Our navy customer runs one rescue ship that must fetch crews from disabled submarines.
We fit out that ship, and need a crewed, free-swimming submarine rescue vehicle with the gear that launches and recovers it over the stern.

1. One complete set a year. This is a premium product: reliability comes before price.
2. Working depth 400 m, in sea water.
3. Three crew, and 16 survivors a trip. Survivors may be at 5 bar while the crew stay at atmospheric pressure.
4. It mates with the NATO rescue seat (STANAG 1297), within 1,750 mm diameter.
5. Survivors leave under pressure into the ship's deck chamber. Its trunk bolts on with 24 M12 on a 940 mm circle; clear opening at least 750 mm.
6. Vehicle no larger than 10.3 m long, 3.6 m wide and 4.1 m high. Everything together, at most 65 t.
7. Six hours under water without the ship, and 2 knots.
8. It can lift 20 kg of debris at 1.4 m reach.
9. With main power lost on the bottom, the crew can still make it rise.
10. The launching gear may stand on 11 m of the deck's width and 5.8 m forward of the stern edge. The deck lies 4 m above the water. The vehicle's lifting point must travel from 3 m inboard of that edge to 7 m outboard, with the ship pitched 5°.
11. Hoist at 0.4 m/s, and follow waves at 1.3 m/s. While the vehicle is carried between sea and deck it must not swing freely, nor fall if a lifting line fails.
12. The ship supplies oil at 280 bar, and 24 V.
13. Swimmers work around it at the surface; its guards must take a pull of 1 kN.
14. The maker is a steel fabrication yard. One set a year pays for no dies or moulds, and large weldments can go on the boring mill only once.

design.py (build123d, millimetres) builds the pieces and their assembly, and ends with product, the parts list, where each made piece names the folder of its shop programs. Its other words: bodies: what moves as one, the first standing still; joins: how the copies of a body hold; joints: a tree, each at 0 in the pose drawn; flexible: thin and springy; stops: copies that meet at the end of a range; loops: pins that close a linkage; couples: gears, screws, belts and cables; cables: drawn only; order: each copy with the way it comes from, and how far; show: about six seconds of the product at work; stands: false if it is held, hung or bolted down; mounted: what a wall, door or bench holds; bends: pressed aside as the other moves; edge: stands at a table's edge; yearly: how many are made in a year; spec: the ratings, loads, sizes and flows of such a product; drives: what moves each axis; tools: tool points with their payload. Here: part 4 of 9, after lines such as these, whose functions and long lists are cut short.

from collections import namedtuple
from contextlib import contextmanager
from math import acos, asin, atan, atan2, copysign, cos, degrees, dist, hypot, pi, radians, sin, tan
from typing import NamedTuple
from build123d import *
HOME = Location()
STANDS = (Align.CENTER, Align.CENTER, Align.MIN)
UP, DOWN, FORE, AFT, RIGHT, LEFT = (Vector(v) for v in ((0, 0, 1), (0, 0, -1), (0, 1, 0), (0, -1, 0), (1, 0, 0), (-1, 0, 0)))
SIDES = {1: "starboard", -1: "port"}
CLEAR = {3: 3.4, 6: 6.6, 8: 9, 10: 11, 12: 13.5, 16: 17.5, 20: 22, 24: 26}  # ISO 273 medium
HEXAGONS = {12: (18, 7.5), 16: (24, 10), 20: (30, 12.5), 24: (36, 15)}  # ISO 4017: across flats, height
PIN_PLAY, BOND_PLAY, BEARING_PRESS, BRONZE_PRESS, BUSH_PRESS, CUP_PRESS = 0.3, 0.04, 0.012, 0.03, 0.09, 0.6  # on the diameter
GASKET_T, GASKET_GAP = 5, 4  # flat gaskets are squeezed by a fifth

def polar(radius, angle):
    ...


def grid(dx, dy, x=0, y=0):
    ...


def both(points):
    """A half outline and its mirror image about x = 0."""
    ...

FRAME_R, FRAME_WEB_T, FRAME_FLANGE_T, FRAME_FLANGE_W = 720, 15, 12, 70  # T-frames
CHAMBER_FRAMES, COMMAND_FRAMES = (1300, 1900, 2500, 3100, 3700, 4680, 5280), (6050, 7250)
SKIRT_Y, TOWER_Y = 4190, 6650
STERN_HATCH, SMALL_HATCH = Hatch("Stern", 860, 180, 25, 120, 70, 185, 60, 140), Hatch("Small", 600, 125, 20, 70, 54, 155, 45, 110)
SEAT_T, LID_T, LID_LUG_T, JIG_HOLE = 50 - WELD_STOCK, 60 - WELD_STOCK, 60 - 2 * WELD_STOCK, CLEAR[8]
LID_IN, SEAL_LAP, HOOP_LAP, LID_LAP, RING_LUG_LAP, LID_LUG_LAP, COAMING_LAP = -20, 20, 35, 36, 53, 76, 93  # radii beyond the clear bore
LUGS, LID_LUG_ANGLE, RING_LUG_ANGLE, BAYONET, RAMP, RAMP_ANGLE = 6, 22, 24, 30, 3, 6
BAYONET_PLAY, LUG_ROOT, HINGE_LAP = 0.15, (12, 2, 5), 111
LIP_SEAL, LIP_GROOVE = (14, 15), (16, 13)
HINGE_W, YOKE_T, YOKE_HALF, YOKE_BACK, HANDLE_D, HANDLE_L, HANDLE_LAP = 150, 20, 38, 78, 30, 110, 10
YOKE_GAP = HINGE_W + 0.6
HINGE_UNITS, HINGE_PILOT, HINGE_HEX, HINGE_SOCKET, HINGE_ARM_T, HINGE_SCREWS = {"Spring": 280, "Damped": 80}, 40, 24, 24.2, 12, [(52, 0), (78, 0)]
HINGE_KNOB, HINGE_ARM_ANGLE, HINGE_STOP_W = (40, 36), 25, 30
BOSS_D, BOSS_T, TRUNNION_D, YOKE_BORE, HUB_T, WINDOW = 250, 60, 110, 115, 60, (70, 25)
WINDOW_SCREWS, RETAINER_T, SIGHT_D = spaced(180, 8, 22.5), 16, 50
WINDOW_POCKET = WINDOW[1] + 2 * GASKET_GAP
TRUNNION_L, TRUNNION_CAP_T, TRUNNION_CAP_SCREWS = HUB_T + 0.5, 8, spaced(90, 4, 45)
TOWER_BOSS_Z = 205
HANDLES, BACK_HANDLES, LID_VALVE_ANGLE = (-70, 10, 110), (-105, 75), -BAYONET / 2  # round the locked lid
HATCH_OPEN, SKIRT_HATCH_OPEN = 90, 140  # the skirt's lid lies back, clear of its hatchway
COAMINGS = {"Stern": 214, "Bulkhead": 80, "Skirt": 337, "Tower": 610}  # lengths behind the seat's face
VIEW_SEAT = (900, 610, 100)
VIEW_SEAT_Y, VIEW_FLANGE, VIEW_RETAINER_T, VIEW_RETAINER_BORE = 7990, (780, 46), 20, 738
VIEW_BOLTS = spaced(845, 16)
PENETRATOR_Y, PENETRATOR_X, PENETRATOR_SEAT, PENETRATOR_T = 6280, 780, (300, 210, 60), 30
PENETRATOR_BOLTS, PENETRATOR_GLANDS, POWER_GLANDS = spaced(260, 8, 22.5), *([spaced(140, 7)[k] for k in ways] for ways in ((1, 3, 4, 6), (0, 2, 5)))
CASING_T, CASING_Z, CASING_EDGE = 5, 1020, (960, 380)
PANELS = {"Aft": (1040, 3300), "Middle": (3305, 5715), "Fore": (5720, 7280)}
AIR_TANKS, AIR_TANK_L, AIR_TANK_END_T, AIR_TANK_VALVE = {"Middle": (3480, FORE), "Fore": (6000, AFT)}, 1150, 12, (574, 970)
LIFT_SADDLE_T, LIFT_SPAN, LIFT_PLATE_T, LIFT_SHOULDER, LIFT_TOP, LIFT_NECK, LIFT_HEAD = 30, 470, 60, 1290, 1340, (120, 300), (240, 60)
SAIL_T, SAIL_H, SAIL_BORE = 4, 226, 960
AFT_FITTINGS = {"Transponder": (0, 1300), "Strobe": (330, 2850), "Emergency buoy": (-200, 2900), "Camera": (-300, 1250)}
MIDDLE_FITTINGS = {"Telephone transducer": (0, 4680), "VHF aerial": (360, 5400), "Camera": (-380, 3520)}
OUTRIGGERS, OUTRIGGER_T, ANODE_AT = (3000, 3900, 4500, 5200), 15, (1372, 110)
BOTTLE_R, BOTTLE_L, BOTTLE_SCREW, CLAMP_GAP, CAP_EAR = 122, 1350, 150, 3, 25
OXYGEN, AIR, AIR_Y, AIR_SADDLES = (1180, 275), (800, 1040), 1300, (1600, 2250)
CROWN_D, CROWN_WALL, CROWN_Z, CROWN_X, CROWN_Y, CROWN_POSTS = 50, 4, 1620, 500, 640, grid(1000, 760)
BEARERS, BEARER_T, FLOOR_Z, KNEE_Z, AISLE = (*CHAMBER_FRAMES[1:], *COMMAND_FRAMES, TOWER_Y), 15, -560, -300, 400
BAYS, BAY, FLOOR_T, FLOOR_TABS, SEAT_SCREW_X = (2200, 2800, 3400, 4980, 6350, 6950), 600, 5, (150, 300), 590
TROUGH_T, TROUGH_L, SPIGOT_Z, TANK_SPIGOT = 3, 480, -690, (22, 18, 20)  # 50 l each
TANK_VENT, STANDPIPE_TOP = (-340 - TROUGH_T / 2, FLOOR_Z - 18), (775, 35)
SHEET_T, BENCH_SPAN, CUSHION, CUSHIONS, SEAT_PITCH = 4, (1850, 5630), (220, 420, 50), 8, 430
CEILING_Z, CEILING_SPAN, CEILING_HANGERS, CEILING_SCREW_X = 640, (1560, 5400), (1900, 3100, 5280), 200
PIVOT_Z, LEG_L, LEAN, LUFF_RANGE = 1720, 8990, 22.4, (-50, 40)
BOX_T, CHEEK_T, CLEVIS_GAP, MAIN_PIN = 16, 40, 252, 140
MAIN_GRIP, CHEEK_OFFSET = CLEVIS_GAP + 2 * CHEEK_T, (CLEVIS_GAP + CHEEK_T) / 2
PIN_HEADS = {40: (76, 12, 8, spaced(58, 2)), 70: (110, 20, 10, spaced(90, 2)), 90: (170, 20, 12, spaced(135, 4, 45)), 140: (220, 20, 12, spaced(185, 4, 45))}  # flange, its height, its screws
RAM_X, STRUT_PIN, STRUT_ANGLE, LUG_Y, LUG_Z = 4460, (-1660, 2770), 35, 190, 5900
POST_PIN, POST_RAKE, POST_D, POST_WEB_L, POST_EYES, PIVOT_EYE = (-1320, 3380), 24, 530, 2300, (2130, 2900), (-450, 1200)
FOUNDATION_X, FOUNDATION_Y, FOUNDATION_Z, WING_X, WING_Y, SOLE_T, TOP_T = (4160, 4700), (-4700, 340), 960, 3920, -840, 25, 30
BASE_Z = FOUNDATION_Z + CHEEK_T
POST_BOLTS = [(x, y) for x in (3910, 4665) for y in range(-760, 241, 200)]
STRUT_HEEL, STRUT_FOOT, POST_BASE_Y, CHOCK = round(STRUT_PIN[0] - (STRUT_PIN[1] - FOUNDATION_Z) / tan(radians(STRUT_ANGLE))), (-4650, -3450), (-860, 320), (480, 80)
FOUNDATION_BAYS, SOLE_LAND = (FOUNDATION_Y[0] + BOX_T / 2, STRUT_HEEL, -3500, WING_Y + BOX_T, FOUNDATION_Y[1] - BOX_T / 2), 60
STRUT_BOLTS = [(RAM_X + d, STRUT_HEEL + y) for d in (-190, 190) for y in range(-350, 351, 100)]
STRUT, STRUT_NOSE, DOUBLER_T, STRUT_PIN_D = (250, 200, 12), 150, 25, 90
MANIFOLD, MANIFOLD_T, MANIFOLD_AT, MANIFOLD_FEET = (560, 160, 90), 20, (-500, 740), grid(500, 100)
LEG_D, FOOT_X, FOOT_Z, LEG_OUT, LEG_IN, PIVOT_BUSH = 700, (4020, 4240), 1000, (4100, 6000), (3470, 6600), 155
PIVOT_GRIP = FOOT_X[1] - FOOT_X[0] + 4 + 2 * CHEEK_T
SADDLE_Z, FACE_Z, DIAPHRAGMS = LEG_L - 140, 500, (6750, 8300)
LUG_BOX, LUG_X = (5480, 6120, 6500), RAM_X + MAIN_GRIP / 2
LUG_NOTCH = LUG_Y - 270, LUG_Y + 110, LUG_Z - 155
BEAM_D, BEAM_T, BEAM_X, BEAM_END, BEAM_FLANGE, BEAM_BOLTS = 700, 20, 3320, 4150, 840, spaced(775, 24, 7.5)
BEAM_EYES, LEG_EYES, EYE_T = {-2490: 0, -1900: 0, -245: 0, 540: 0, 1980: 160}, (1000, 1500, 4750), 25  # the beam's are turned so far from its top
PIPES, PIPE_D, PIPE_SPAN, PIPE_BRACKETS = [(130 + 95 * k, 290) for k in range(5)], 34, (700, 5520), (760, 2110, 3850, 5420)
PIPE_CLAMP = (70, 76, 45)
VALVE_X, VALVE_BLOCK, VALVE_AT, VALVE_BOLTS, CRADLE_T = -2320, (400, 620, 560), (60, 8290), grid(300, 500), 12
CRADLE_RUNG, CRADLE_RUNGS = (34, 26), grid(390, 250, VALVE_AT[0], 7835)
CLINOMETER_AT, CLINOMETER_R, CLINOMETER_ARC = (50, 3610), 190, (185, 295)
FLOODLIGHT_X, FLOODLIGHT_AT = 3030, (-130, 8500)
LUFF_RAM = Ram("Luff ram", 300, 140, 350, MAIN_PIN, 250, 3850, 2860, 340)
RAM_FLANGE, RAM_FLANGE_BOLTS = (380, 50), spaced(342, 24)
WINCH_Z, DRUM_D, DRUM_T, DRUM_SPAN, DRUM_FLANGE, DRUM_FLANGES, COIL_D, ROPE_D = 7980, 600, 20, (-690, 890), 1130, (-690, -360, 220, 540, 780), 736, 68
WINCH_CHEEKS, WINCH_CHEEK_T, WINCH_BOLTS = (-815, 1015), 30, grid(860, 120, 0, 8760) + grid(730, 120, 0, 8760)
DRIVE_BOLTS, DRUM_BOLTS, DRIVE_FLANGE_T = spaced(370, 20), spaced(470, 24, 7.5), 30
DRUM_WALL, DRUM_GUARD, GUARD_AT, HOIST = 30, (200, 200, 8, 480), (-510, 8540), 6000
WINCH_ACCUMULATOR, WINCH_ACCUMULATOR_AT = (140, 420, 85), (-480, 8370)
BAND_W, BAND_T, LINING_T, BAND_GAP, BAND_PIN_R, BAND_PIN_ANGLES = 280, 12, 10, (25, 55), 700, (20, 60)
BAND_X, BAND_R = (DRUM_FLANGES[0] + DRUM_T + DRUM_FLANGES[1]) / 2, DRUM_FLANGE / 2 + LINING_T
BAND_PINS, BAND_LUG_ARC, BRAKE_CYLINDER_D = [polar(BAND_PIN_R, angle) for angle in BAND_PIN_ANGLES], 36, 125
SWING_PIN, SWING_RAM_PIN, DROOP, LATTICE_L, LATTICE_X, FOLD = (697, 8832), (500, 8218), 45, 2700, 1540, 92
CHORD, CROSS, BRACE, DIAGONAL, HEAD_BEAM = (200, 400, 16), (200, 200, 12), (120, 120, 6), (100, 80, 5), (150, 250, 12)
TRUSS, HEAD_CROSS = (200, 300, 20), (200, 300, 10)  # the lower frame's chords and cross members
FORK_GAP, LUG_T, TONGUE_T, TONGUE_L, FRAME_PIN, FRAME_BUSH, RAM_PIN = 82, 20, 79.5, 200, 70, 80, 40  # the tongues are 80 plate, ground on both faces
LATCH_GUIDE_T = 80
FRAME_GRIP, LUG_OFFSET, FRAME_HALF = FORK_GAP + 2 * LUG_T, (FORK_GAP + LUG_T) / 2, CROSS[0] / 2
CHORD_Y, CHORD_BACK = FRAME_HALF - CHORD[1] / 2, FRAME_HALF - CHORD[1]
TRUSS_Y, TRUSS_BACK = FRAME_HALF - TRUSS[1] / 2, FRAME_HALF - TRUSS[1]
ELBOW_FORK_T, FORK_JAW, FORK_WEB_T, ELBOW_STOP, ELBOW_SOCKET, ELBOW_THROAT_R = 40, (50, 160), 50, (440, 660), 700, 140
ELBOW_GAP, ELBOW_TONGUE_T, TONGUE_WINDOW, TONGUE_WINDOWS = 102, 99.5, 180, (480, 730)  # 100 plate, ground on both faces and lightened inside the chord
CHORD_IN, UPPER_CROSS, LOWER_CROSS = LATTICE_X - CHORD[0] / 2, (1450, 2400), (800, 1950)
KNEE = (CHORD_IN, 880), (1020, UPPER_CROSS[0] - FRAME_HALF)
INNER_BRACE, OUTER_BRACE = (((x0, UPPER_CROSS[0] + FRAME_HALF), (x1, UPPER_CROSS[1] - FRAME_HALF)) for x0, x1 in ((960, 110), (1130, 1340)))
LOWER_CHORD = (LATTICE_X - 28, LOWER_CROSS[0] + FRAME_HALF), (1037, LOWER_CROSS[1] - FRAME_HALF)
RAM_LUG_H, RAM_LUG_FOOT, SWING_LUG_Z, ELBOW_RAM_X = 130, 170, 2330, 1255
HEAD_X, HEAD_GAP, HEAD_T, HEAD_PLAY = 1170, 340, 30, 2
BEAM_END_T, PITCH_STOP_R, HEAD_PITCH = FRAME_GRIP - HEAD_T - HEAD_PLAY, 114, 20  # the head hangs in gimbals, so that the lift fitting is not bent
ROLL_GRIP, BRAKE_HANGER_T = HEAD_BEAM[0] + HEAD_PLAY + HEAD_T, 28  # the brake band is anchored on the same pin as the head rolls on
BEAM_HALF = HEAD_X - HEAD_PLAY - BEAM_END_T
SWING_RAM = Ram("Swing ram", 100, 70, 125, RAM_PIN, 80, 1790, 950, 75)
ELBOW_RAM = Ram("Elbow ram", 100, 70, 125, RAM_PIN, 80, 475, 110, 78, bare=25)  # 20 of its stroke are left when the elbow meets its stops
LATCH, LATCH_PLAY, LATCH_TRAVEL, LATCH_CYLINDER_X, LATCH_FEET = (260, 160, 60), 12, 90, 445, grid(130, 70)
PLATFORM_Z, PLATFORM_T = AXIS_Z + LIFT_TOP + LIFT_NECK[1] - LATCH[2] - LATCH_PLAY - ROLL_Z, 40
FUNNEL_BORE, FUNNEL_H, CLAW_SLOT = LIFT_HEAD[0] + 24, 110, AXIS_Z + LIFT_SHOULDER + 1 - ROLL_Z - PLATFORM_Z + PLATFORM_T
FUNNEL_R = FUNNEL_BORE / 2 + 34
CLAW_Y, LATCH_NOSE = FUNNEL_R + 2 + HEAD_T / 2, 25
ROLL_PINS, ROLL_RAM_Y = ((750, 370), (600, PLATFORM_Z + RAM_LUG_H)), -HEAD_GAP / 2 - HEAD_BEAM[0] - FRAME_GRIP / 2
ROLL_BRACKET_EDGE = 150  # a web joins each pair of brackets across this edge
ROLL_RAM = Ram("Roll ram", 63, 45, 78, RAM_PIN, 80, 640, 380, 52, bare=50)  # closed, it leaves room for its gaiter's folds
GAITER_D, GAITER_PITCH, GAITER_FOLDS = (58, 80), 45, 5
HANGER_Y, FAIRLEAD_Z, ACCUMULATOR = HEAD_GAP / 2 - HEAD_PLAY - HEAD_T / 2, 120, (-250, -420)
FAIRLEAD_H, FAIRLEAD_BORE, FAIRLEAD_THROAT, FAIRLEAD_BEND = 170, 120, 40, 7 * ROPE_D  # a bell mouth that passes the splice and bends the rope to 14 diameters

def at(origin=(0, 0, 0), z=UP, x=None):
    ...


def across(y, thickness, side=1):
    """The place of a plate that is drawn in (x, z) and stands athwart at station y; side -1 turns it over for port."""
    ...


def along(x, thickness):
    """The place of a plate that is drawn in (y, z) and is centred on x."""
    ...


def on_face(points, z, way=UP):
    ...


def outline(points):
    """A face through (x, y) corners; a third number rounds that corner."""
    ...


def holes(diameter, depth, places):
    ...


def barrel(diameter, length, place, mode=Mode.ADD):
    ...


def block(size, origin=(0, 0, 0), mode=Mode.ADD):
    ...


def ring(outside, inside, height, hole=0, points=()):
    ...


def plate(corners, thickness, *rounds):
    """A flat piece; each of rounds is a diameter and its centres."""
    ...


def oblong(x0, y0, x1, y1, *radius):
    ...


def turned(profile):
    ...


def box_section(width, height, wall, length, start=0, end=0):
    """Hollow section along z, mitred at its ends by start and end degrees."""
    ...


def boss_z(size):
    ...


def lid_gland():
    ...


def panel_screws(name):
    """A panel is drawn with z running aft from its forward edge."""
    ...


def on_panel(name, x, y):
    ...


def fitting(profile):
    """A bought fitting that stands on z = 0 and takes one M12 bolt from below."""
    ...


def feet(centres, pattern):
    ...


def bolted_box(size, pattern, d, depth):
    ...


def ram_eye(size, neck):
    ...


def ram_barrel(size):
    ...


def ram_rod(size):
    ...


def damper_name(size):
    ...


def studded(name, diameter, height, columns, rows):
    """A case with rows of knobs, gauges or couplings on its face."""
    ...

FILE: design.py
def make_joystick():
    return studded("Joystick", 30, 120, 1, 1)


def foundation_plan(margin):
    (x0, x1), (y0, y1) = FOUNDATION_X, FOUNDATION_Y
    return [(x0 - margin, y0 - margin), (x1 + margin, y0 - margin), (x1 + margin, y1 + margin), (WING_X - margin, y1 + margin), (WING_X - margin, WING_Y - margin), (x0 - margin, WING_Y - margin, 30)]


def upright(start, end):
    return plate(oblong(start, SOLE_T, end, FOUNDATION_Z - TOP_T), BOX_T)


def make_foundation_sole():  # it is welded to the ship's deck
    x0, x1 = FOUNDATION_X
    with BuildPart() as sole:
        add(plate(foundation_plan(SOLE_LAND), SOLE_T))
        for start, end in zip(FOUNDATION_BAYS, FOUNDATION_BAYS[1:]):
            extrude(outline(oblong(x0 + SOLE_LAND, start + SOLE_LAND, x1 - SOLE_LAND, end - SOLE_LAND, 50)), SOLE_T, mode=Mode.SUBTRACT)
    return sole.part


def make_foundation_top():
    return plate(foundation_plan(45), TOP_T, (24, POST_BOLTS + STRUT_BOLTS))


def make_foundation_web():
    (start, end), top = FOUNDATION_Y, FOUNDATION_Z - TOP_T
    return plate([(start, SOLE_T), (-3450, SOLE_T), (-3300, 500, 100), (-1000, 500, 100), (WING_Y - 20, SOLE_T), (end, SOLE_T), (end, top), (start, top)], BOX_T)


def make_foundation_diaphragm():
    return upright(FOUNDATION_X[0] + BOX_T, FOUNDATION_X[1] - BOX_T)


def make_wing_web():
    return plate(oblong(WING_Y, SOLE_T, FOUNDATION_Y[1], FOUNDATION_Z - TOP_T), BOX_T, (12, feet([MANIFOLD_AT], MANIFOLD_FEET)))


def make_wing_diaphragm():
    return upright(WING_X + BOX_T, FOUNDATION_X[0])


def make_hose_manifold():
    with BuildPart() as manifold:
        block((*MANIFOLD[:2], MANIFOLD_T))
        block((MANIFOLD[0] - 120, *MANIFOLD[1:]))
        holes(CLEAR[12], MANIFOLD_T, on_face(MANIFOLD_FEET, MANIFOLD_T))
    return manifold.part


def pin_seat(centre, d=MAIN_PIN):
    """The bore of a pin, and the threads for its flange."""
    _, _, thread, screws = PIN_HEADS[d]
    return (d, [centre]), (thread, feet([centre], screws))


def make_post_base():
    return plate(oblong(3875, POST_BASE_Y[0], 4705, POST_BASE_Y[1], 20), CHEEK_T, (CLEAR[24], POST_BOLTS))


def on_post(z, ahead=0):
    """The point at height z that lies so far ahead of the post's middle line."""
    return POST_PIN[0] + (POST_PIN[1] - z) * tan(radians(POST_RAKE)) + ahead / cos(radians(POST_RAKE)), z


def make_starboard_post_cheek():  # the port post takes the same cheeks
    (y, z), (u, v), half = POST_PIN, STRUT_PIN, POST_D / 2
    return plate([(-820, BASE_Z), (120, BASE_Z), (*on_post(1600, half), 300), (*on_post(z - 400, half), 300), (*on_post(z + 220, 200), 205), (y - 220, z + 220, 205), (y - 230, v + 270, 120),
                  (u - 190, v + 130, 160), (u - 170, v - 180, 150), (*on_post(v - 400, -half), 300), (*on_post(1600, -half), 300)], CHEEK_T, *pin_seat(POST_PIN), *pin_seat(STRUT_PIN, STRUT_PIN_D))


def make_post_web():
    return plate(oblong(RAM_X - CLEVIS_GAP / 2, 0, RAM_X + CLEVIS_GAP / 2, POST_WEB_L), BOX_T)


def make_pivot_cheek():
    return plate([(-640, BASE_Z), (300, BASE_Z), (220, PIVOT_Z + 240, 220), (-200, PIVOT_Z + 240, 220)], CHEEK_T, *pin_seat((0, PIVOT_Z)))


def make_strut():
    with BuildPart() as strut:
        add(box_section(*STRUT, STRUT_NOSE + (STRUT_PIN[1] - BASE_Z) / sin(radians(STRUT_ANGLE)), 0, STRUT_ANGLE - 90))
        holes(STRUT_PIN_D, STRUT[1], [at((0, STRUT[1] / 2, STRUT_NOSE), FORE)])
    return strut.part


def make_strut_doubler():
    return ring(220, STRUT_PIN_D, DOUBLER_T)


def make_strut_foot():
    return plate(oblong(RAM_X - CHOCK[0] / 2, STRUT_FOOT[0], RAM_X + CHOCK[0] / 2, STRUT_FOOT[1], 20), CHEEK_T, (CLEAR[24], STRUT_BOLTS))


def make_strut_gusset():
    heel, toe = STRUT_FOOT[0] + 20, STRUT_FOOT[1] - 30
    return plate([(heel, BASE_Z), (toe, BASE_Z), (toe, BASE_Z + 620, 40), (toe - 140, BASE_Z + 530), (STRUT_HEEL, BASE_Z + 170), (heel, BASE_Z + 40)], LUG_T)


def make_shear_chock():
    length, width = CHOCK
    return plate(oblong(-length / 2, 0, length / 2, width), CHEEK_T)


def flanged_pin(grip, d=MAIN_PIN):
    """Screws through its flange lock it to its lugs, so that only the bush turns on it."""
    (flange, height, thread, screws), r = PIN_HEADS[d], (d - PIN_PLAY) / 2
    with BuildPart() as part:
        add(turned([(0, -height), (flange / 2 - 2, -height), (flange / 2, 2 - height), (flange / 2, 0), (r, 0), (r, grip), (r - 2, grip + 4), (0, grip + 4)]))
        holes(CLEAR[thread], height, on_face(screws, 0))
    return part.part


def make_luff_ram_pin():
    return flanged_pin(MAIN_GRIP)


def make_pivot_pin():
    return flanged_pin(PIVOT_GRIP)


def make_strut_pin():
    return flanged_pin(MAIN_GRIP, STRUT_PIN_D)


def make_frame_pin():
    return flanged_pin(FRAME_GRIP, FRAME_PIN)


def make_ram_pin():
    return flanged_pin(FRAME_GRIP, RAM_PIN)


def make_roll_pin():
    return flanged_pin(ROLL_GRIP, FRAME_PIN)


def make_frame_bush():
    return ring(FRAME_BUSH + BUSH_PRESS, FRAME_PIN, HEAD_T)


def inner_x(z):
    return FOOT_X[0] + (LEG_IN[0] - FOOT_X[0]) * (z - FOOT_Z) / (LEG_IN[1] - FOOT_Z)


def make_lower_leg_face():
    return plate([(FOOT_X[0], FACE_Z), (FOOT_X[1], FACE_Z), (FOOT_X[1], FOOT_Z), LEG_OUT, (inner_x(LEG_OUT[1]), LEG_OUT[1]), (FOOT_X[0], FOOT_Z)], BOX_T)


def make_upper_leg_face():
    return plate([LEG_OUT, (LEG_OUT[0], LEG_L), (LEG_IN[0], LEG_L), LEG_IN, (inner_x(LEG_OUT[1]), LEG_OUT[1])], BOX_T)


def lower_leg_side(foot_x, knee):
    return plate(oblong(3, -LEG_D / 2, round(dist((foot_x, FOOT_Z), knee)) - 3, LEG_D / 2), BOX_T)


def upper_leg_side(knee):
    return plate(oblong(-LEG_D / 2, knee[1], LEG_D / 2, SADDLE_Z), BOX_T, (BEAM_D, [(0, LEG_L)]))


def make_lower_outer_leg_side():
    return lower_leg_side(FOOT_X[1], LEG_OUT)


def make_lower_inner_leg_side():
    return lower_leg_side(FOOT_X[0], LEG_IN)


def make_upper_outer_leg_side():
    return upper_leg_side(LEG_OUT)


def make_upper_inner_leg_side():
    return upper_leg_side(LEG_IN)


def make_leg_foot():
    return plate(both([(LEG_D / 2, FOOT_Z), (LEG_D / 2, FACE_Z), (230, -250, 230)]), CHEEK_T, (PIVOT_BUSH, [(0, 0)]))


def make_pivot_bush():
    return ring(PIVOT_BUSH + BUSH_PRESS, MAIN_PIN, CHEEK_T)


def make_leg_diaphragm():
    return plate(oblong(LEG_IN[0] + BOX_T, -LEG_D / 2, LEG_OUT[0] - BOX_T, LEG_D / 2), BOX_T, (300, [((LEG_IN[0] + LEG_OUT[0]) / 2, 0)]))


def make_lug_box_side():
    rise = (LEG_OUT[1] - LUG_BOX[0]) / (LEG_OUT[1] - FOOT_Z)
    return plate([(LEG_OUT[0] + (FOOT_X[1] - LEG_OUT[0]) * rise, LUG_BOX[0]), (LUG_X, LUG_BOX[0]), (LUG_X, LUG_BOX[1]), (LEG_OUT[0], LUG_BOX[2]), LEG_OUT], BOX_T)


def lug_roof():
    return Vector(LUG_X - LEG_OUT[0], 0, LUG_BOX[1] - LUG_BOX[2])


def make_lug_box_roof():
    return plate(oblong(12, -LEG_D / 2, round(lug_roof().length), LEG_D / 2), BOX_T)


def make_lug_cheek():
    """Its notch takes the ram's barrel when the frame is right in."""
    (aft, fore, nose), foot = LUG_NOTCH, LUG_BOX[0]
    first, *others = oblong(-LEG_D / 2, foot, LEG_D / 2, LUG_BOX[1] - 25)
    return plate([first, (aft, foot), (aft, nose, 40), (fore, nose, 40), (fore, foot), *others], CHEEK_T, *pin_seat((LUG_Y, LUG_Z)))


def make_luff_ram_barrel():
    """Its base is bolted on."""
    with BuildPart() as part:
        add(ram_barrel(LUFF_RAM))
        barrel(*RAM_FLANGE, at((LUFF_RAM.neck, 0, 0), RIGHT))
        with BuildSketch(Plane.YZ.offset(LUFF_RAM.neck)), Locations(*RAM_FLANGE_BOLTS):
            RegularPolygon(HEXAGONS[16][0] / 2, 6, major_radius=False)
        extrude(amount=-HEXAGONS[16][1])
    return part.part


def make_luff_ram_rod():
    return ram_rod(LUFF_RAM)


def make_crossbeam_half():
    return ring(BEAM_D, BEAM_D - 2 * BEAM_T, BEAM_X)


def make_beam_stub():
    return ring(BEAM_D, BEAM_D - 2 * BEAM_T, BEAM_END - BEAM_X)


def make_beam_end():
    return ring(BEAM_D - 2 * BEAM_T, 30, BOX_T)


def make_beam_flange():
    return ring(BEAM_FLANGE, BEAM_D, CHEEK_T, CLEAR[20], BEAM_BOLTS)


def make_stub_flange():
    return ring(BEAM_FLANGE, BEAM_D, CHEEK_T, 20, BEAM_BOLTS)


def make_pad_eye():
    return plate(both([(80, 0), (66, 165, 68)]), EYE_T, (75, [(0, 95)]))


def on_beam(corners, thickness, *rounds, clear=0):
    """A plate that is saddled to the crossbeam."""
    return plate(corners, thickness, (BEAM_D + clear, [(0, LEG_L)]), *rounds)


def make_frame_hanger():
    (y, z), (u, v) = SWING_PIN, SWING_RAM_PIN
    return on_beam([(0, LEG_L), (-260, 8700), (u - 40, v - 65, 55), (u + 65, v - 60, 55), (u + 70, 8640, 80), (y + 120, z - 90, 90), (y + 120, z + 100, 100), (270, 9250)], LUG_T,
                   *pin_seat(SWING_PIN, FRAME_PIN), *pin_seat(SWING_RAM_PIN, RAM_PIN))


def make_valve_cradle():
    y = VALVE_AT[0]
    with BuildPart() as cradle:
        add(on_beam([(y - 220, 8760), (y - 220, 7680, 30), (y + 220, 7680, 30), (y + 220, 8830)], CRADLE_T, (CLEAR[12], feet([VALVE_AT], VALVE_BOLTS))))
        for low, high in ((7730, 7970), (8090, 8490)):
            extrude(outline(oblong(y - 170, low, y + 170, high, 30)), CRADLE_T, mode=Mode.SUBTRACT)
    return cradle.part


def make_cradle_rung():
    return ring(*CRADLE_RUNG, VALVE_BLOCK[2])


def make_frame_valve_block():
    with BuildPart() as valves:
        add(bolted_box(VALVE_BLOCK, VALVE_BOLTS, 12, 28))
        holes(12, 28, on_face(VALVE_BOLTS, VALVE_BLOCK[2]))
    return valves.part


def make_floodlight_bracket():
    y, z = FLOODLIGHT_AT
    return on_beam([(y - 70, 8760), (y - 50, z - 50, 40), (y + 50, z - 50, 40), (y + 70, 8700)], CRADLE_T, (CLEAR[12], [FLOODLIGHT_AT]))


def make_floodlight():
    with BuildPart() as lamp:
        add(bolted_box((130, 190, 320), [(0, 0)], 12, 28))
        block((12, 150, 280), (-65, 0, 20), Mode.SUBTRACT)
    return lamp.part


def make_pipe_bracket():
    return plate([(0, -300), (60, -300), (PIPES[-1][0] + 60, 220, 30), (PIPES[-1][0] + 60, LEG_D / 2, 20), (0, LEG_D / 2)], CRADLE_T, (PIPE_D + PIN_PLAY, PIPES))


def make_leg_pipe():
    return ring(PIPE_D, PIPE_D - 8, PIPE_SPAN[1] - PIPE_SPAN[0])


def make_pipe_clamp():
    width, height, length = PIPE_CLAMP
    return plate(oblong(-width / 2, -height / 2, width / 2, height / 2, 6), length, (PIPE_D, [(0, 0)]))


def make_clinometer():
    """A ball in a curved tube shows the frame's lean, against a tick every ten degrees."""
    start, end = CLINOMETER_ARC
    with BuildPart() as scale:
        with BuildSketch():
            SlotArc(Edge.make_circle(CLINOMETER_R, start_angle=start, end_angle=end), 60)
        extrude(amount=24)
        with Locations((0, 0, 23)), PolarLocations(CLINOMETER_R + 12, (end - start) // 10, start + 5, end - start):
            Box(24, 4, 1, align=STANDS, mode=Mode.SUBTRACT)
    return scale.part


def make_winch_bracket():
    return on_beam(both([(490, 8900, 20), (490, 8640, 20), (300, 8560, 40)]), WINCH_CHEEK_T, (CLEAR[24], WINCH_BOLTS))


def make_winch_drive_cheek():
    return on_beam(both([(490, 8880, 20), (580, WINCH_Z + 250, 300), (580, WINCH_Z - 580, 560)]), WINCH_CHEEK_T, (24, WINCH_BOLTS), (240, [(0, WINCH_Z)]),
                   (CLEAR[24], feet([(0, WINCH_Z)], DRIVE_BOLTS)), (CLEAR[12], [WINCH_ACCUMULATOR_AT]), clear=20)


def make_winch_accumulator():
    d, length, height = WINCH_ACCUMULATOR
    with BuildPart() as part:
        add(at((0, -length / 2, height), FORE) * turned([(0, -40), (20, -40), (20, 0), (d / 2, 0, 40), (d / 2, length, 60), (0, length)]))
        barrel(d + 8, 60, at((0, -30, height), FORE))
        block((70, 60, height))
        holes(12, 28, [at(z=DOWN)])
    return part.part


def make_drum_guard():
    return box_section(*DRUM_GUARD)


def make_drum_barrel():
    return ring(DRUM_D, DRUM_D - 2 * DRUM_WALL, DRUM_SPAN[1] - DRUM_SPAN[0])


def make_drum_flange():
    return ring(DRUM_FLANGE, DRUM_D, DRUM_T, ROPE_D + 4, [(DRUM_D / 2 + 55, 0)])  # the rope is anchored through the hole


def make_drum_brake_rim():
    return ring(DRUM_FLANGE, DRUM_FLANGE - 2 * DRUM_T, DRUM_FLANGES[1] - DRUM_FLANGES[0] - DRUM_T)


def open_band(inside, thickness):
    with BuildPart() as band:
        revolve(Plane.XZ * outline(oblong(inside, 0, inside + thickness, BAND_W)), Axis.Z, 360 - BAND_GAP[1] + BAND_GAP[0])
    return band.part


def make_brake_band():
    return open_band(BAND_R, BAND_T)


def make_brake_lining():
    return open_band(BAND_R - LINING_T, LINING_T)


def make_band_lug():
    """From the drum's axis, with its pin on x; the band runs on toward -y."""
    r, end = BAND_R + BAND_T, BAND_GAP[0] - BAND_PIN_ANGLES[0]
    corners = [polar(r - 60, end), (BAND_PIN_R + 85, 85, 80), (BAND_PIN_R + 85, -90, 100), (*polar(r + 60, -BAND_LUG_ARC / 2), 300), polar(r + 25, -BAND_LUG_ARC), polar(r - 60, -BAND_LUG_ARC)]
    return plate(corners, LUG_T, (2 * r, [(0, 0)]), *pin_seat((BAND_PIN_R, 0), FRAME_PIN))


def make_brake_hanger():
    y, z = BAND_PINS[0][0], WINCH_Z + BAND_PINS[0][1]
    return on_beam([(0, LEG_L), (60, 8670), (500, 8720, 100), (y - 110, z + 110), (y - 60, z - 85, 40), (y + 100, z - 110, 85), (y + 130, 8850, 400), (290, 9240)], BRAKE_HANGER_T, *pin_seat((y, z), FRAME_PIN))


def make_brake_cylinder():
    """Its springs draw the two eyes together."""
    length = dist(*BAND_PINS)
    with BuildPart() as cylinder:
        barrel(BRAKE_CYLINDER_D, length - 280, at((140, 0, 0), RIGHT))
        for x, neck in ((0, 145), (length, -145)):
            add(Pos(x, 0, 0) * ram_eye(SWING_RAM._replace(pin=FRAME_PIN, eye_w=FORK_GAP - 2 * PIN_PLAY), neck))
    return cylinder.part


def make_drum_end_rim():
    return ring(DRUM_FLANGE - 130, DRUM_FLANGE - 150, DRUM_FLANGES[4] - DRUM_FLANGES[3] - DRUM_T)


def make_drum_drive_disc():
    return ring(DRUM_D - 2 * DRUM_WALL, 412, CHEEK_T, 20, DRUM_BOLTS)


def winch_faces():
    """The inner faces of the winch's cheeks."""
    return WINCH_CHEEKS[0] + WINCH_CHEEK_T / 2, WINCH_CHEEKS[1] - WINCH_CHEEK_T / 2


def make_winch_drive_case():
    with BuildPart() as case:
        add(turned([(0, -280), (85, -280), (100, -260), (100, -90), (119, -90), (119, 0), (208, 0), (208, 45), (130, 45), (130, 200), (150, 200), (150, 420), (0, 420)]))
        holes(24, 40, on_face(DRIVE_BOLTS, 0, DOWN))
    return case.part


def make_winch_drive_hub():
    seat = DRUM_SPAN[0] - winch_faces()[0]
    with BuildPart() as hub:
        add(turned([(130.05, seat - DRIVE_FLANGE_T), (260, seat - DRIVE_FLANGE_T), (260, seat), (205, seat), (205, 520), (0, 520), (0, 420.1), (150.05, 420.1), (150.05, 199.9), (130.05, 199.9)]))
        holes(CLEAR[20], DRIVE_FLANGE_T, on_face(DRUM_BOLTS, seat))
    return hub.part


def coil(length):
    """The single layer of rope on the drum, turn beside turn."""
    turns, crown = round(length / ROPE_D), COIL_D / 2
    return turned([(DRUM_D / 2, 0), *((crown - dip, length * (k + part) / turns) for k in range(turns) for dip, part in ((18, 0), (0, 0.3), (0, 0.7))), (crown - 18, length), (DRUM_D / 2, length)])


def make_lift_rope_coil():
    return coil(DRUM_FLANGES[2] - DRUM_FLANGES[1] - DRUM_T)


def make_rope_tail_coil():
    return coil(DRUM_FLANGES[3] - DRUM_FLANGES[2] - DRUM_T)


def lean(a, b):
    return degrees(atan2(b[0] - a[0], b[1] - a[1]))


def brace(section, a, b, faces=(0, 0)):
    """A member from a to b in a frame's plane, mitred to the two faces whose normals lean so."""
    return box_section(*section, dist(a, b), *((lean(a, b) - face + 90) % 180 - 90 for face in faces))


def member(a, b, side, y=0):
    dx, dz = b[0] - a[0], b[1] - a[1]
    return at((side * a[0], y, a[1]), (side * dx, 0, dz), (side * dz, 0, -dx))


def diagonal_ends():
    """On the inner faces of the two lower chords."""
    (x, z), slope = LOWER_CHORD[0], radians(lean(*LOWER_CHORD))
    return [(side * (x - TRUSS[0] / 2 / cos(slope) + run * tan(slope)), z + run) for side, run in ((1, 120), (-1, 830))]


def make_upper_chord():
    return box_section(*CHORD, LATTICE_L - 2 * TONGUE_L)


def tongue_root(length):
    """The end of a tongue that fills the chord."""
    return [(CHORD_BACK + CHORD[2], TONGUE_L + length), (FRAME_HALF - CHORD[2], TONGUE_L + length)]


def make_chord_tongue():
    back, front = tongue_root(TONGUE_L)
    return plate([back, front, (front[0], -90, 80), (-70, -90, 80), (back[0], TONGUE_L - 30, 60)], TONGUE_T, (FRAME_BUSH, [(0, 0)]))


def make_elbow_tongue():
    """Its leg reaches on between the forks, and lies on their web when the elbow is open."""
    back, front = tongue_root(ELBOW_SOCKET)
    face, reach = FRAME_HALF - FORK_WEB_T, ELBOW_STOP[1] + 10
    corner = (front[0] - face * cos(radians(FOLD))) / sin(radians(FOLD))
    root, tip, toe = (tuple(Vector(y, -z).rotate(Axis.Z, FOLD))[:2] for y, z in ((face, corner), (face, reach), (-face, reach)))
    return plate([back, front, (*root, ELBOW_THROAT_R), (*tip, 8), (*toe, 40), (180, CHORD_BACK, 300), (back[0], CHORD_BACK, 250)],
                 ELBOW_TONGUE_T, (FRAME_BUSH, [(0, 0)]), (TONGUE_WINDOW, [(CHORD_Y, z) for z in TONGUE_WINDOWS]))


def make_upper_cross_member():
    return box_section(*CROSS, 2 * CHORD_IN)


def make_knee_brace():
    return brace(BRACE, *KNEE, (90, 0))


def make_inner_brace():
    return brace(BRACE, *INNER_BRACE)


def make_outer_brace():
    return brace(BRACE, *OUTER_BRACE)


def make_ram_lug():
    """Its foot spans a cross member from wall to wall."""
    return plate(both([(RAM_LUG_FOOT / 2, 0), (42, RAM_LUG_H + 50, 48)]), LUG_T, *pin_seat((0, RAM_LUG_H), RAM_PIN))


def make_elbow_fork():
    """Its jaws straddle the cross member, and are welded to the two walls that lie in line with the lower chord's."""
    end, nose, corner, (jaw, reach) = LOWER_CROSS[0] - FRAME_HALF, FRAME_HALF - 2, 2 * TRUSS[2], FORK_JAW
    back, front = TRUSS_BACK - jaw, FRAME_HALF + jaw
    seat = [(TRUSS_BACK, end + reach), (TRUSS_BACK, end, corner), (FRAME_HALF, end, corner), (FRAME_HALF, end + reach)]
    return plate([(back, end + reach, 30), *seat, (front, end + reach, 30), (front, ELBOW_STOP[0], 200), (FRAME_HALF, 240, 200), (FRAME_HALF, -FRAME_HALF, nose), (-80, -FRAME_HALF, nose),
                  (back, ELBOW_STOP[0], 200)], ELBOW_FORK_T, *pin_seat((0, 0), FRAME_PIN))


def make_fork_web():
    return plate(oblong(-ELBOW_GAP / 2, 0, ELBOW_GAP / 2, ELBOW_STOP[1] - ELBOW_STOP[0]), FORK_WEB_T)

def make_elbow_cross_member():
    return box_section(*TRUSS, 2 * (LATTICE_X + FRAME_HALF))


def make_lower_chord():
    return brace(TRUSS, *LOWER_CHORD)


def make_lower_diagonal():
    return brace(DIAGONAL, *diagonal_ends(), (90 + lean(*LOWER_CHORD), 90 - lean(*LOWER_CHORD)))


def make_lower_cross_member():
    return box_section(*HEAD_CROSS, 2 * HEAD_X)


def make_head_beam():
    with BuildPart() as beam:
        add(box_section(*HEAD_BEAM, 2 * BEAM_HALF))
        for (d, points), depth in zip(pin_seat((BEAM_HALF, 0), FRAME_PIN), HEAD_BEAM[::2]):
            holes(d, depth, [at((HEAD_BEAM[0] / 2, y, z), RIGHT) for z, y in points])
    return beam.part


def make_head_beam_end():
    half = HEAD_GAP / 2 + HEAD_BEAM[0]
    return plate(oblong(-half, -HEAD_BEAM[1] / 2, half, HEAD_BEAM[1] / 2, 2 * HEAD_BEAM[2]), BEAM_END_T, *pin_seat((0, 0), FRAME_PIN), *pin_seat((-PITCH_STOP_R, 0), FRAME_PIN))


def make_head_cheek():
    """It carries the pitch pin, and has a slot for the pin that stops the pitch."""
    with BuildPart() as cheek:
        with BuildSketch():
            add(outline([(640, 172), (405, 420), (140, 170, 60), (-350, 160, 30), (-350, -300, 80), (-150, -300, 80), (-60, -150, 60), (320, -150, 30)]))
            Circle(FRAME_BUSH / 2, mode=Mode.SUBTRACT)
            SlotArc(Edge.make_circle(PITCH_STOP_R, start_angle=180 - HEAD_PITCH, end_angle=180 + HEAD_PITCH), FRAME_PIN + 1, mode=Mode.SUBTRACT)
        extrude(amount=HEAD_T)
    return cheek.part


def make_roll_bracket():
    x, z = ROLL_PINS[0]
    return plate([(x - 130, -100, 20), (x + ROLL_BRACKET_EDGE, -100, 20), (x + ROLL_BRACKET_EDGE, 120, 20), (x + 40, z + 55, 45), (x - 45, z + 55, 45), (x - 130, 120, 20)], LUG_T, *pin_seat((x, z), RAM_PIN))


def make_head_platform():
    latch_bolts = feet(grid(2 * LATCH_CYLINDER_X, 0), LATCH_FEET)
    return plate(both([(770, -520, 40), (770, -250, 40), (560, 260, 60)]), PLATFORM_T, (FUNNEL_BORE + 6, [(0, 0)]), (CLEAR[12], [*latch_bolts, ACCUMULATOR]))


def make_head_hanger():
    return plate(both([(480, PLATFORM_Z), (150, -170, 150), (140, FAIRLEAD_Z + FAIRLEAD_H - 10, 50)]), HEAD_T, (FRAME_BUSH, [(0, 0)]), (160, [(0, -360)]))


def make_fairlead():
    r, throat = HANGER_Y - HEAD_T / 2, FAIRLEAD_BORE / 2
    with BuildPart() as fairlead:
        with BuildSketch(Plane.XZ):
            add(outline(oblong(throat, 0, r, FAIRLEAD_H)))
            with Locations((throat + FAIRLEAD_BEND - 0.25, FAIRLEAD_THROAT)):
                Circle(FAIRLEAD_BEND, mode=Mode.INTERSECT)
        revolve(axis=Axis.Z)
        fillet([edge for edge in fairlead.edges().filter_by(GeomType.CIRCLE) if throat + 0.5 < edge.radius < r - 1], 12)
    return fairlead.part


def funnel_section():
    r, throat = FUNNEL_R, FUNNEL_BORE / 2
    return outline([(r, 0), (r, FUNNEL_H), (throat, FUNNEL_H, 8), (throat, FUNNEL_H - 45, 120), (r - 8, 0, 6)])


def make_docking_funnel():  # it leads the lift fitting in, and keeps the rope off the platform's edge
    with BuildPart() as funnel:
        revolve(Plane.XZ * funnel_section(), Axis.Z)
    return funnel.part


def make_guide_claw():
    return plate(both([(420, 0), (420, -120, 60), (300, -460, 40), (190, -460, 30), (LIFT_PLATE_T / 2 + 4, -350, 30), (LIFT_PLATE_T / 2 + 4, CLAW_SLOT, 3)]), HEAD_T)


def make_latch_guide():
    half, height = LATCH[1] / 2 + 1, LATCH[2] + 1
    return plate(both([(half, height), (half, 0), (half + 38, 0), (half + 38, height + 50, 20)]), LATCH_GUIDE_T)


def make_latch_bolt():
    length, width, thickness = LATCH
    with BuildPart() as bolt:
        add(plate(oblong(LATCH_NOSE, -width / 2, length, width / 2, 8), thickness, (LIFT_NECK[0] + 4, [(0, 0)])))
        holes(24, 48, [at((length, 0, thickness / 2), RIGHT)])
    return bolt.part


def make_latch_cylinder_barrel():
    with BuildPart() as part:
        add(bolted_box((170, 100, LATCH[2] + 2), LATCH_FEET, 12, 28))
        barrel(40, LATCH_TRAVEL + 20, at((-60, 0, LATCH[2] / 2 + 0.2), RIGHT), Mode.SUBTRACT)
        barrel(32.1, 40, at((-90, 0, LATCH[2] / 2 + 0.2), RIGHT), Mode.SUBTRACT)
    return part.part


def make_latch_cylinder_rod():
    piston = LATCH_CYLINDER_X - 60 - LATCH[0]
    return turned([(0, -36), (12, -36), (12, 0), (16, 0), (16, piston), (19.95, piston), (19.95, piston + 20), (0, piston + 20)])


def make_accumulator():
    return fitting([(45, 0), (45, 60), (70, 85), (84, 130), (84, 380), (70, 425), (40, 450), (18, 455), (18, 490)])


def make_swing_ram_barrel():
    return ram_barrel(SWING_RAM)


def make_swing_ram_rod():
    return ram_rod(SWING_RAM)


def make_elbow_ram_barrel():
    return ram_barrel(ELBOW_RAM)


def make_elbow_ram_rod():
    return ram_rod(ELBOW_RAM)


def make_roll_ram_barrel():
    return ram_barrel(ROLL_RAM)


def make_roll_ram_rod():
    return ram_rod(ROLL_RAM)


def make_rod_gaiter():
    """Its collar grips the rod next to the eye, and the barrel presses its folds together."""
    folds = [(d / 2, 10 + GAITER_PITCH * (k + half / 2)) for k in range(GAITER_FOLDS) for half, d in enumerate(GAITER_D)]
    outside, rod = [(GAITER_D[0] / 2, 0), *folds, (GAITER_D[0] / 2, 10 + GAITER_PITCH * GAITER_FOLDS)], ROLL_RAM.rod / 2
    return turned([*outside, *((r - 4, z) for r, z in outside[:0:-1]), (rod, 10), (rod, 0)])


WINCH_DRIVE = "variable-displacement hydraulic winch motor with planetary gearbox, constant-tension valve and encoder, 95000 N m at the drum up to 14 rpm, 44 rpm light, spring-applied brake 150000 N m at the drum"
SWING_DAMPER = damper_name(SWING_RAM) + ", with piloted lock valves"
ROLL_DAMPER, ELBOW_DAMPER = damper_name(ROLL_RAM) + ", with rod gaiter", damper_name(ELBOW_RAM)
LATCH_CYLINDER = "hydraulic block cylinder 40/32 x 90, 180 bar, with end sensors"


PLACES, SPIGOTS, BODIES = {}, {}, {"deck": []}
JOINS, JOINTS, LOOPS, STOPS, BENDS, DRIVES, CABLES, GROUPS, STEPS = [], [], [], [], [], [], [], [], [[]]


def numbers(vector):
    return [round(v, 4) + 0.0 for v in vector]


class Rig(NamedTuple):
    """A body of the machine, and the frame that its pieces are placed in."""
    body: str
    frame: Location

    def moved(self, place=HOME, body=None):
        return Rig(body or self.body, self.frame * place)

    def point(self, p=(0, 0, 0)):
        return numbers((self.frame * Pos(*p)).position)

    def way(self, v):
        return numbers((self.frame * Pos(*v)).position - self.frame.position)


def step(names, rig, way, **words):
    """One step of assembly. way leads from the piece's place outward: one move, or a list of moves."""
    if isinstance(way, list):
        words["path"] = [rig.way(move) for move in way]
    elif way is not None:
        words |= {"from": rig.way(way.normalized()), "travel": round(way.length)}
    STEPS[-1].append({"put": names, **words})


def place(name, rig, where=HOME):
    PLACES.setdefault(name, []).append(rig.frame * where)
    copy = f"{name}-{len(PLACES[name])}"
    BODIES.setdefault(rig.body, []).append(copy)
    return copy


def put(name, rig, where=HOME, way=None, **joins):
    """Fits one copy of a piece, or one at each of a list of places, and joins it: weld=copy, glue=[copy, copy]."""
    copies = [place(name, rig, spot) for spot in (where if isinstance(where, list) else [where])]
    step(copies, rig, way)
    for kind, others in joins.items():
        JOINS.extend([copy, other, kind] for copy in copies for other in (others if isinstance(others, list) else [others]))
    return copies if isinstance(where, list) else copies[0]


def put_unit(fixed, moving, rig, moving_rig, way=None, where=HOME):
    """Fits the two parts of a bought unit in one step."""
    copies = [place(fixed, rig), place(moving, moving_rig, where)]
    step(copies, rig, way)
    return copies


def screw(name, rig, places, then=(), singly=False):
    """Screws go in along their own axes, with thread-locking compound; then is the rest of their way in."""
    batches = {}
    for k, spot in enumerate(places):
        batches.setdefault((k * singly, *numbers(Plane(spot).z_dir)), []).append(spot)
    for (_, *way), spots in batches.items():
        out = Vector(way) * (int(name.rpartition("x")[2]) + 2)
        put(name, rig, spots, [out, *then] if then else out)


def bolt_for(grip):
    """The M12 bolt that engages at least 14 mm beyond its grip."""
    return f"Bolt M12x{next(length for length in (20, 35, 55) if length >= grip + 14)}"


def pinned(name, d, grip, rig):
    """A pin along the rig's z through a grip that is centred on its origin, and the screws of its flange."""
    _, height, thread, screws = PIN_HEADS[d]
    copy = put(name, rig, Pos(0, 0, -grip / 2), DOWN * (grip + 10))
    screw({8: "Button screw M8x30", 10: "Cap screw M10x35", 12: bolt_for(height)}[thread], rig, on_face(screws, -grip / 2 - height, DOWN))
    return copy


@contextmanager
def aside(name, rig, way=None, **words):
    """What is put together on the bench first, and then fitted as one."""
    STEPS.append([])
    yield
    GROUPS.append({"group": name, "steps": STEPS.pop()})
    step([f"@{name}"], rig, way, **words)


def joint(name, kind, on, moves, axis=UP, origin=(0, 0, 0), **words):
    JOINTS.append({"name": name, "type": kind, "on": on.body, "moves": moves.body, "at": moves.point(origin), "axis": moves.way(axis), **words})


def drive(name, by, rated, peak, speed, brake=False):  # the brake of a ram or a rotary actuator is its load-holding valves
    DRIVES.append({"joint": name, "by": by, "rated": rated, "peak": peak, "speed": speed, "brake": brake})


def copies(name, piece):
    return [spot * piece for spot in PLACES[name]]


def fit_frame(hull, y, shell, open_end):
    """A T-frame with its bearer and hanger slides in from the open end."""
    with aside(f"frame at {y}", hull, FORE * (open_end - y + copysign(100, open_end - y))):
        flange = put("Frame flange", hull, across(y, FRAME_FLANGE_W))
        web = put("Frame web", hull, across(y, FRAME_WEB_T), FORE * 60, weld=flange)
        for name, stations, thickness in (("Floor bearer", BEARERS, BEARER_T), ("Ceiling hanger", CEILING_HANGERS, BEARER_T), ("Monitor arch", COMMAND_FRAMES[-1:], SHEET_T)):
            if y in stations:
                put(name, hull, across(y, thickness), FORE * 60, weld=flange)
        for bay in BAYS:
            if standpipe_frame(bay) == y:
                (x, z), way = polar(*STANDPIPE_TOP), FORE * copysign(1, bay - y)
                SPIGOTS[bay, "top"] = put("Tank spigot", hull, at(Vector(-x, y, z) + way * (FRAME_WEB_T + TANK_SPIGOT[0]) / 2, (-z, 0, -x)), way * 60, weld=web)
    JOINS.append([web, shell, "weld"])


def weld_coaming(name, size, seat, way, opens=HATCH_OPEN):
    """Coaming, seat, lug ring and hinge block; gives the copies that the lid and the hull meet."""
    hinge = -size.bore / 2 - HINGE_LAP
    with aside(f"{name.lower()} coaming", seat, way):
        tube = put(f"{name} coaming", seat, Pos(0, 0, -COAMINGS[name]))
        face = put(f"{size.name} hatch seat", seat, Pos(0, 0, -SEAT_T), UP * 150, weld=tube)
        crown = put(f"{size.name} lug ring", seat, HOME, UP * 50, weld=tube)
        knuckle = put("Hinge block", seat, Pos(hinge, 0, size.hinge) * across(0, HINGE_W), UP * 50, weld=crown)
        stop = put("Hinge stop", seat, Pos(hinge, 0, size.hinge) * Rot(0, HATCH_OPEN - opens, 0) * along(-YOKE_HALF - 7.5, 15), LEFT * 50, weld=knuckle)
    return {"coaming": tube, "seat": face, "ring": crown, "stop": stop, "opens": opens}


def fit_lid(name, size, seat, fixed, way, kind, outward=False):
    """A lid that turns in its yoke to free the bayonet, and then swings open with it; gives the step that fits its hinges."""
    label, r = f"{name.lower()} hatch", size.bore / 2
    yoke, lid = seat.moved(body=f"{label} yoke"), seat.moved(body=f"{label} lid")
    top = TOWER_BOSS_Z if outward else boss_z(size)
    with aside(label, seat, way, turn={"at": seat.point(), "axis": seat.way(UP), "angle": BAYONET}):
        rim = put(f"{size.name} lid rim", lid, at((0, 0, LID_T), DOWN, RIGHT))
        dished = lid.moved(Rot(0, 0, LID_VALVE_ANGLE) * (at((0, 0, LID_T + size.dish), DOWN, RIGHT) if outward else Pos(0, 0, -size.dish)))
        dome = put(f"{size.name} lid dome", dished, HOME, DOWN * 300, weld=rim)
        put("Tower lid boss" if outward else "Lid boss", lid, Pos(0, 0, top), UP * 400, weld=dome)
        hoop = put(f"{size.name} lid hoop", lid, Pos(0, 0, LID_T), UP * 300, weld=rim)
        put("Lid handle", lid, on_face([polar(r + HANDLE_LAP, angle) for angle in HANDLES], LID_T + size.hoop), UP * 50, weld=hoop)
        if outward:  # the pilots work these two lids from the back, by grips that stand free in the dome's hollow
            wall = ((r + LID_IN - size.wall) ** 2 - (HANDLE_D / 2) ** 2) ** 0.5
            put("Lid handle", lid, [Rot(0, 0, angle) * at((wall, 0, HANDLE_D / 2 + 5), LEFT) for angle in BACK_HANDLES], DOWN * 50, weld=dome)
        if size is SMALL_HATCH:  # the skirt's valve lets the chamber's air in as the pump draws the water out
            fit_gland(dished, lid_gland() * at((0, 0, -size.wall), DOWN, FORE), dome, "Equalising valve")()
        pocket = lid.moved(Pos(0, 0, top + TRUNNION_L) if outward else at((0, 0, top - BOSS_T), DOWN, RIGHT))
        for part, z in (("Window gasket", -WINDOW_POCKET - 0.5), ("Hatch window", GASKET_GAP - WINDOW_POCKET), ("Window gasket", 0.5 - GASKET_T)):
            put(part, pocket, Pos(0, 0, z), UP * 250)
        if not outward:
            put("Window retainer", pocket, HOME, UP * 250)
            screw("Button screw M8x30", pocket, on_face(WINDOW_SCREWS, RETAINER_T))
        seal = put(f"{size.name} hatch seal", lid, Pos(0, 0, LIP_GROOVE[1]), DOWN * 300, press=rim)
    with aside(f"{label} yoke", seat, way):
        hub = put("Yoke hub", yoke, Pos(0, 0, top + 0.2))
        cheeks = [put(f"{'Tower' if outward else size.name} yoke cheek", yoke, across(side * (YOKE_GAP + YOKE_T) / 2, YOKE_T), FORE * 50 * side, weld=hub) for side in (-1, 1)]
        put("Yoke bush", yoke, Pos(0, 0, top + 0.2), UP * 100, press=hub)
    cap = put("Trunnion cap", lid, Pos(0, 0, top + TRUNNION_L), way)
    screw("Cap screw M8x20", lid, on_face(TRUNNION_CAP_SCREWS, top + TRUNNION_L + TRUNNION_CAP_T), way if isinstance(way, list) else ())
    hinge, onward = Vector(-r - HINGE_LAP, 0, size.hinge), [UP * 550, *(way[-1:] if isinstance(way, list) else ())]
    joint(label, "hinge", seat, yoke, AFT, hinge, range=[0, fixed["opens"]], after={f"{label} lock": BAYONET})
    swing = JOINTS[-1]
    joint(f"{label} lock", "hinge", yoke, lid, UP, (0, 0, top + HUB_T / 2), range=[0, BAYONET], holds_by=[seal, fixed["seat"]])
    STOPS.extend([{"joint": label, "at": 0, "between": [rim, fixed["seat"]]}, {"joint": label, "at": fixed["opens"], "between": [cheeks[0], fixed["stop"]]},
                  {"joint": f"{label} lock", "at": 0, "between": [cap, cheeks[1]]}, {"joint": f"{label} lock", "at": BAYONET, "between": [cap, cheeks[0]]}])

    def fit_hinges():
        for out in (FORE, AFT):
            face = at(hinge + out * (YOKE_GAP / 2 + YOKE_T), out, RIGHT.rotate(Axis.Y, -HINGE_ARM_ANGLE))
            swing["holds_by"] = [place(f"{kind} hinge case", yoke, face), place(f"{kind} hinge spindle", seat, at(face.position, out, RIGHT))]
            step(swing["holds_by"], seat, [out * 62, *onward])
            screw("Cap screw M10x25", yoke, [face * spot for spot in on_face(HINGE_SCREWS, HINGE_ARM_T)], onward)
    return fit_hinges


def fit_penetrators(seat):
    face = PENETRATOR_SEAT[2] + GASKET_GAP
    put("Penetrator gasket", seat, Pos(0, 0, face - GASKET_T + 0.5), UP * 100)
    put("Penetrator plate", seat, Pos(0, 0, face), UP * 100)
    screw("Bolt M12x55", seat, on_face(PENETRATOR_BOLTS, face + PENETRATOR_T))
    put("Power penetrator", seat, on_face(POWER_GLANDS, face + PENETRATOR_T), UP * 60)
    put("Penetrator", seat, on_face(PENETRATOR_GLANDS, face + PENETRATOR_T), UP * 60)


def fit_viewport(seat, ring_copy):
    face = VIEW_SEAT[2]
    top = face + VIEW_FLANGE[1] + 2 * GASKET_GAP
    put("Viewport gasket", seat, Pos(0, 0, face - 0.5), UP * 50, glue=ring_copy)
    put("Viewport spacer", seat, Pos(0, 0, face), UP * 100)
    put("Viewport dome", seat, Pos(0, 0, face + GASKET_GAP), UP * 100)
    put("Viewport cushion", seat, Pos(0, 0, top - GASKET_T + 0.5), UP * 400)
    put("Viewport retainer", seat, Pos(0, 0, top), UP * 400)
    screw("Bolt M12x90", seat, on_face(VIEW_BOLTS, top + VIEW_RETAINER_T))


def mount(name, rig, face, thickness):
    """A bought fitting on a plate, held by one bolt from the far side."""
    copy = put(name, rig, face, Plane(face).z_dir * 60)
    screw(bolt_for(thickness), rig, [face * at((0, 0, -thickness), DOWN)])
    return copy


def clamp_bottle(name, rig, centre, start, stations, saddles, valve=FORE):
    x, z = centre
    flask = put(name, rig, at((x, start, z), valve, LEFT * valve.Y), UP * 200, clamp=saddles)
    put("Bottle cap", rig, [Pos(x, 0, z) * across(y, OUTRIGGER_T) for y in stations], UP * 200, clamp=flask)
    screw("Cap screw M8x55", rig, [Pos(x + d, y, z + CLAMP_GAP + CAP_EAR) for y in stations for d in (-BOTTLE_SCREW, BOTTLE_SCREW)])


def fit_air_tank(hull, side, skin, start, valve_end):
    middle, (x, z) = start + AIR_TANK_L / 2, AIR_TANK_VALVE
    wall = put("Air tank wall", hull, across(middle, AIR_TANK_L, side), DOWN * 100, weld=skin)
    for way in (AFT, FORE):
        put("Air tank end", hull, across(middle + way.Y * (AIR_TANK_L - AIR_TANK_END_T) / 2, AIR_TANK_END_T, side), way * 30, weld=[skin, wall])
    for name, way in (("Flood valve", valve_end), ("Bleed plug", -valve_end)):
        put(name, hull, at(Vector(side * x, middle, z) + way * AIR_TANK_L / 2, way, RIGHT), way * 60)


def fit_casing(hull):
    for name, (start, end) in PANELS.items():
        sheet = hull.moved(at((0, end, 0), AFT, RIGHT))
        with aside(f"{name.lower()} casing", hull, UP * 900):
            skin = put(f"{name} casing panel", sheet)
            if name == "Aft":
                saddles = {side: put("Bottle saddle", hull, [across(y, OUTRIGGER_T, side) for y in AIR_SADDLES], UP * 100, weld=skin) for side in SIDES}
            if name == "Fore":
                put("Sail", hull, at((0, TOWER_Y, CASING_Z + SAIL_H - SAIL_T), DOWN), UP * 100, weld=skin)
                posts = put("Tower stanchion", hull, [Pos(x, TOWER_Y + y, CASING_Z) for x, y in CROWN_POSTS], UP * 100, weld=skin)
                first = put("Tower rail", hull, Pos(0, TOWER_Y, CROWN_Z), UP * 100, weld=posts[1::2])
                put("Tower rail", hull, Pos(0, TOWER_Y, CROWN_Z) * Rot(0, 0, 180), UP * 100, weld=[*posts[::2], first])
            for side in SIDES if name in AIR_TANKS else ():
                fit_air_tank(hull, side, skin, *AIR_TANKS[name])
            for kind, spot in {"Aft": AFT_FITTINGS, "Middle": MIDDLE_FITTINGS, "Fore": {}}[name].items():
                mount(kind, sheet, on_panel(name, *spot), CASING_T)
        screw("Button screw M8x16", sheet, panel_screws(name))
    for side in SIDES:
        clamp_bottle("Air bottle", hull, (side * AIR[0], AIR[1]), AIR_Y, AIR_SADDLES, saddles[side])
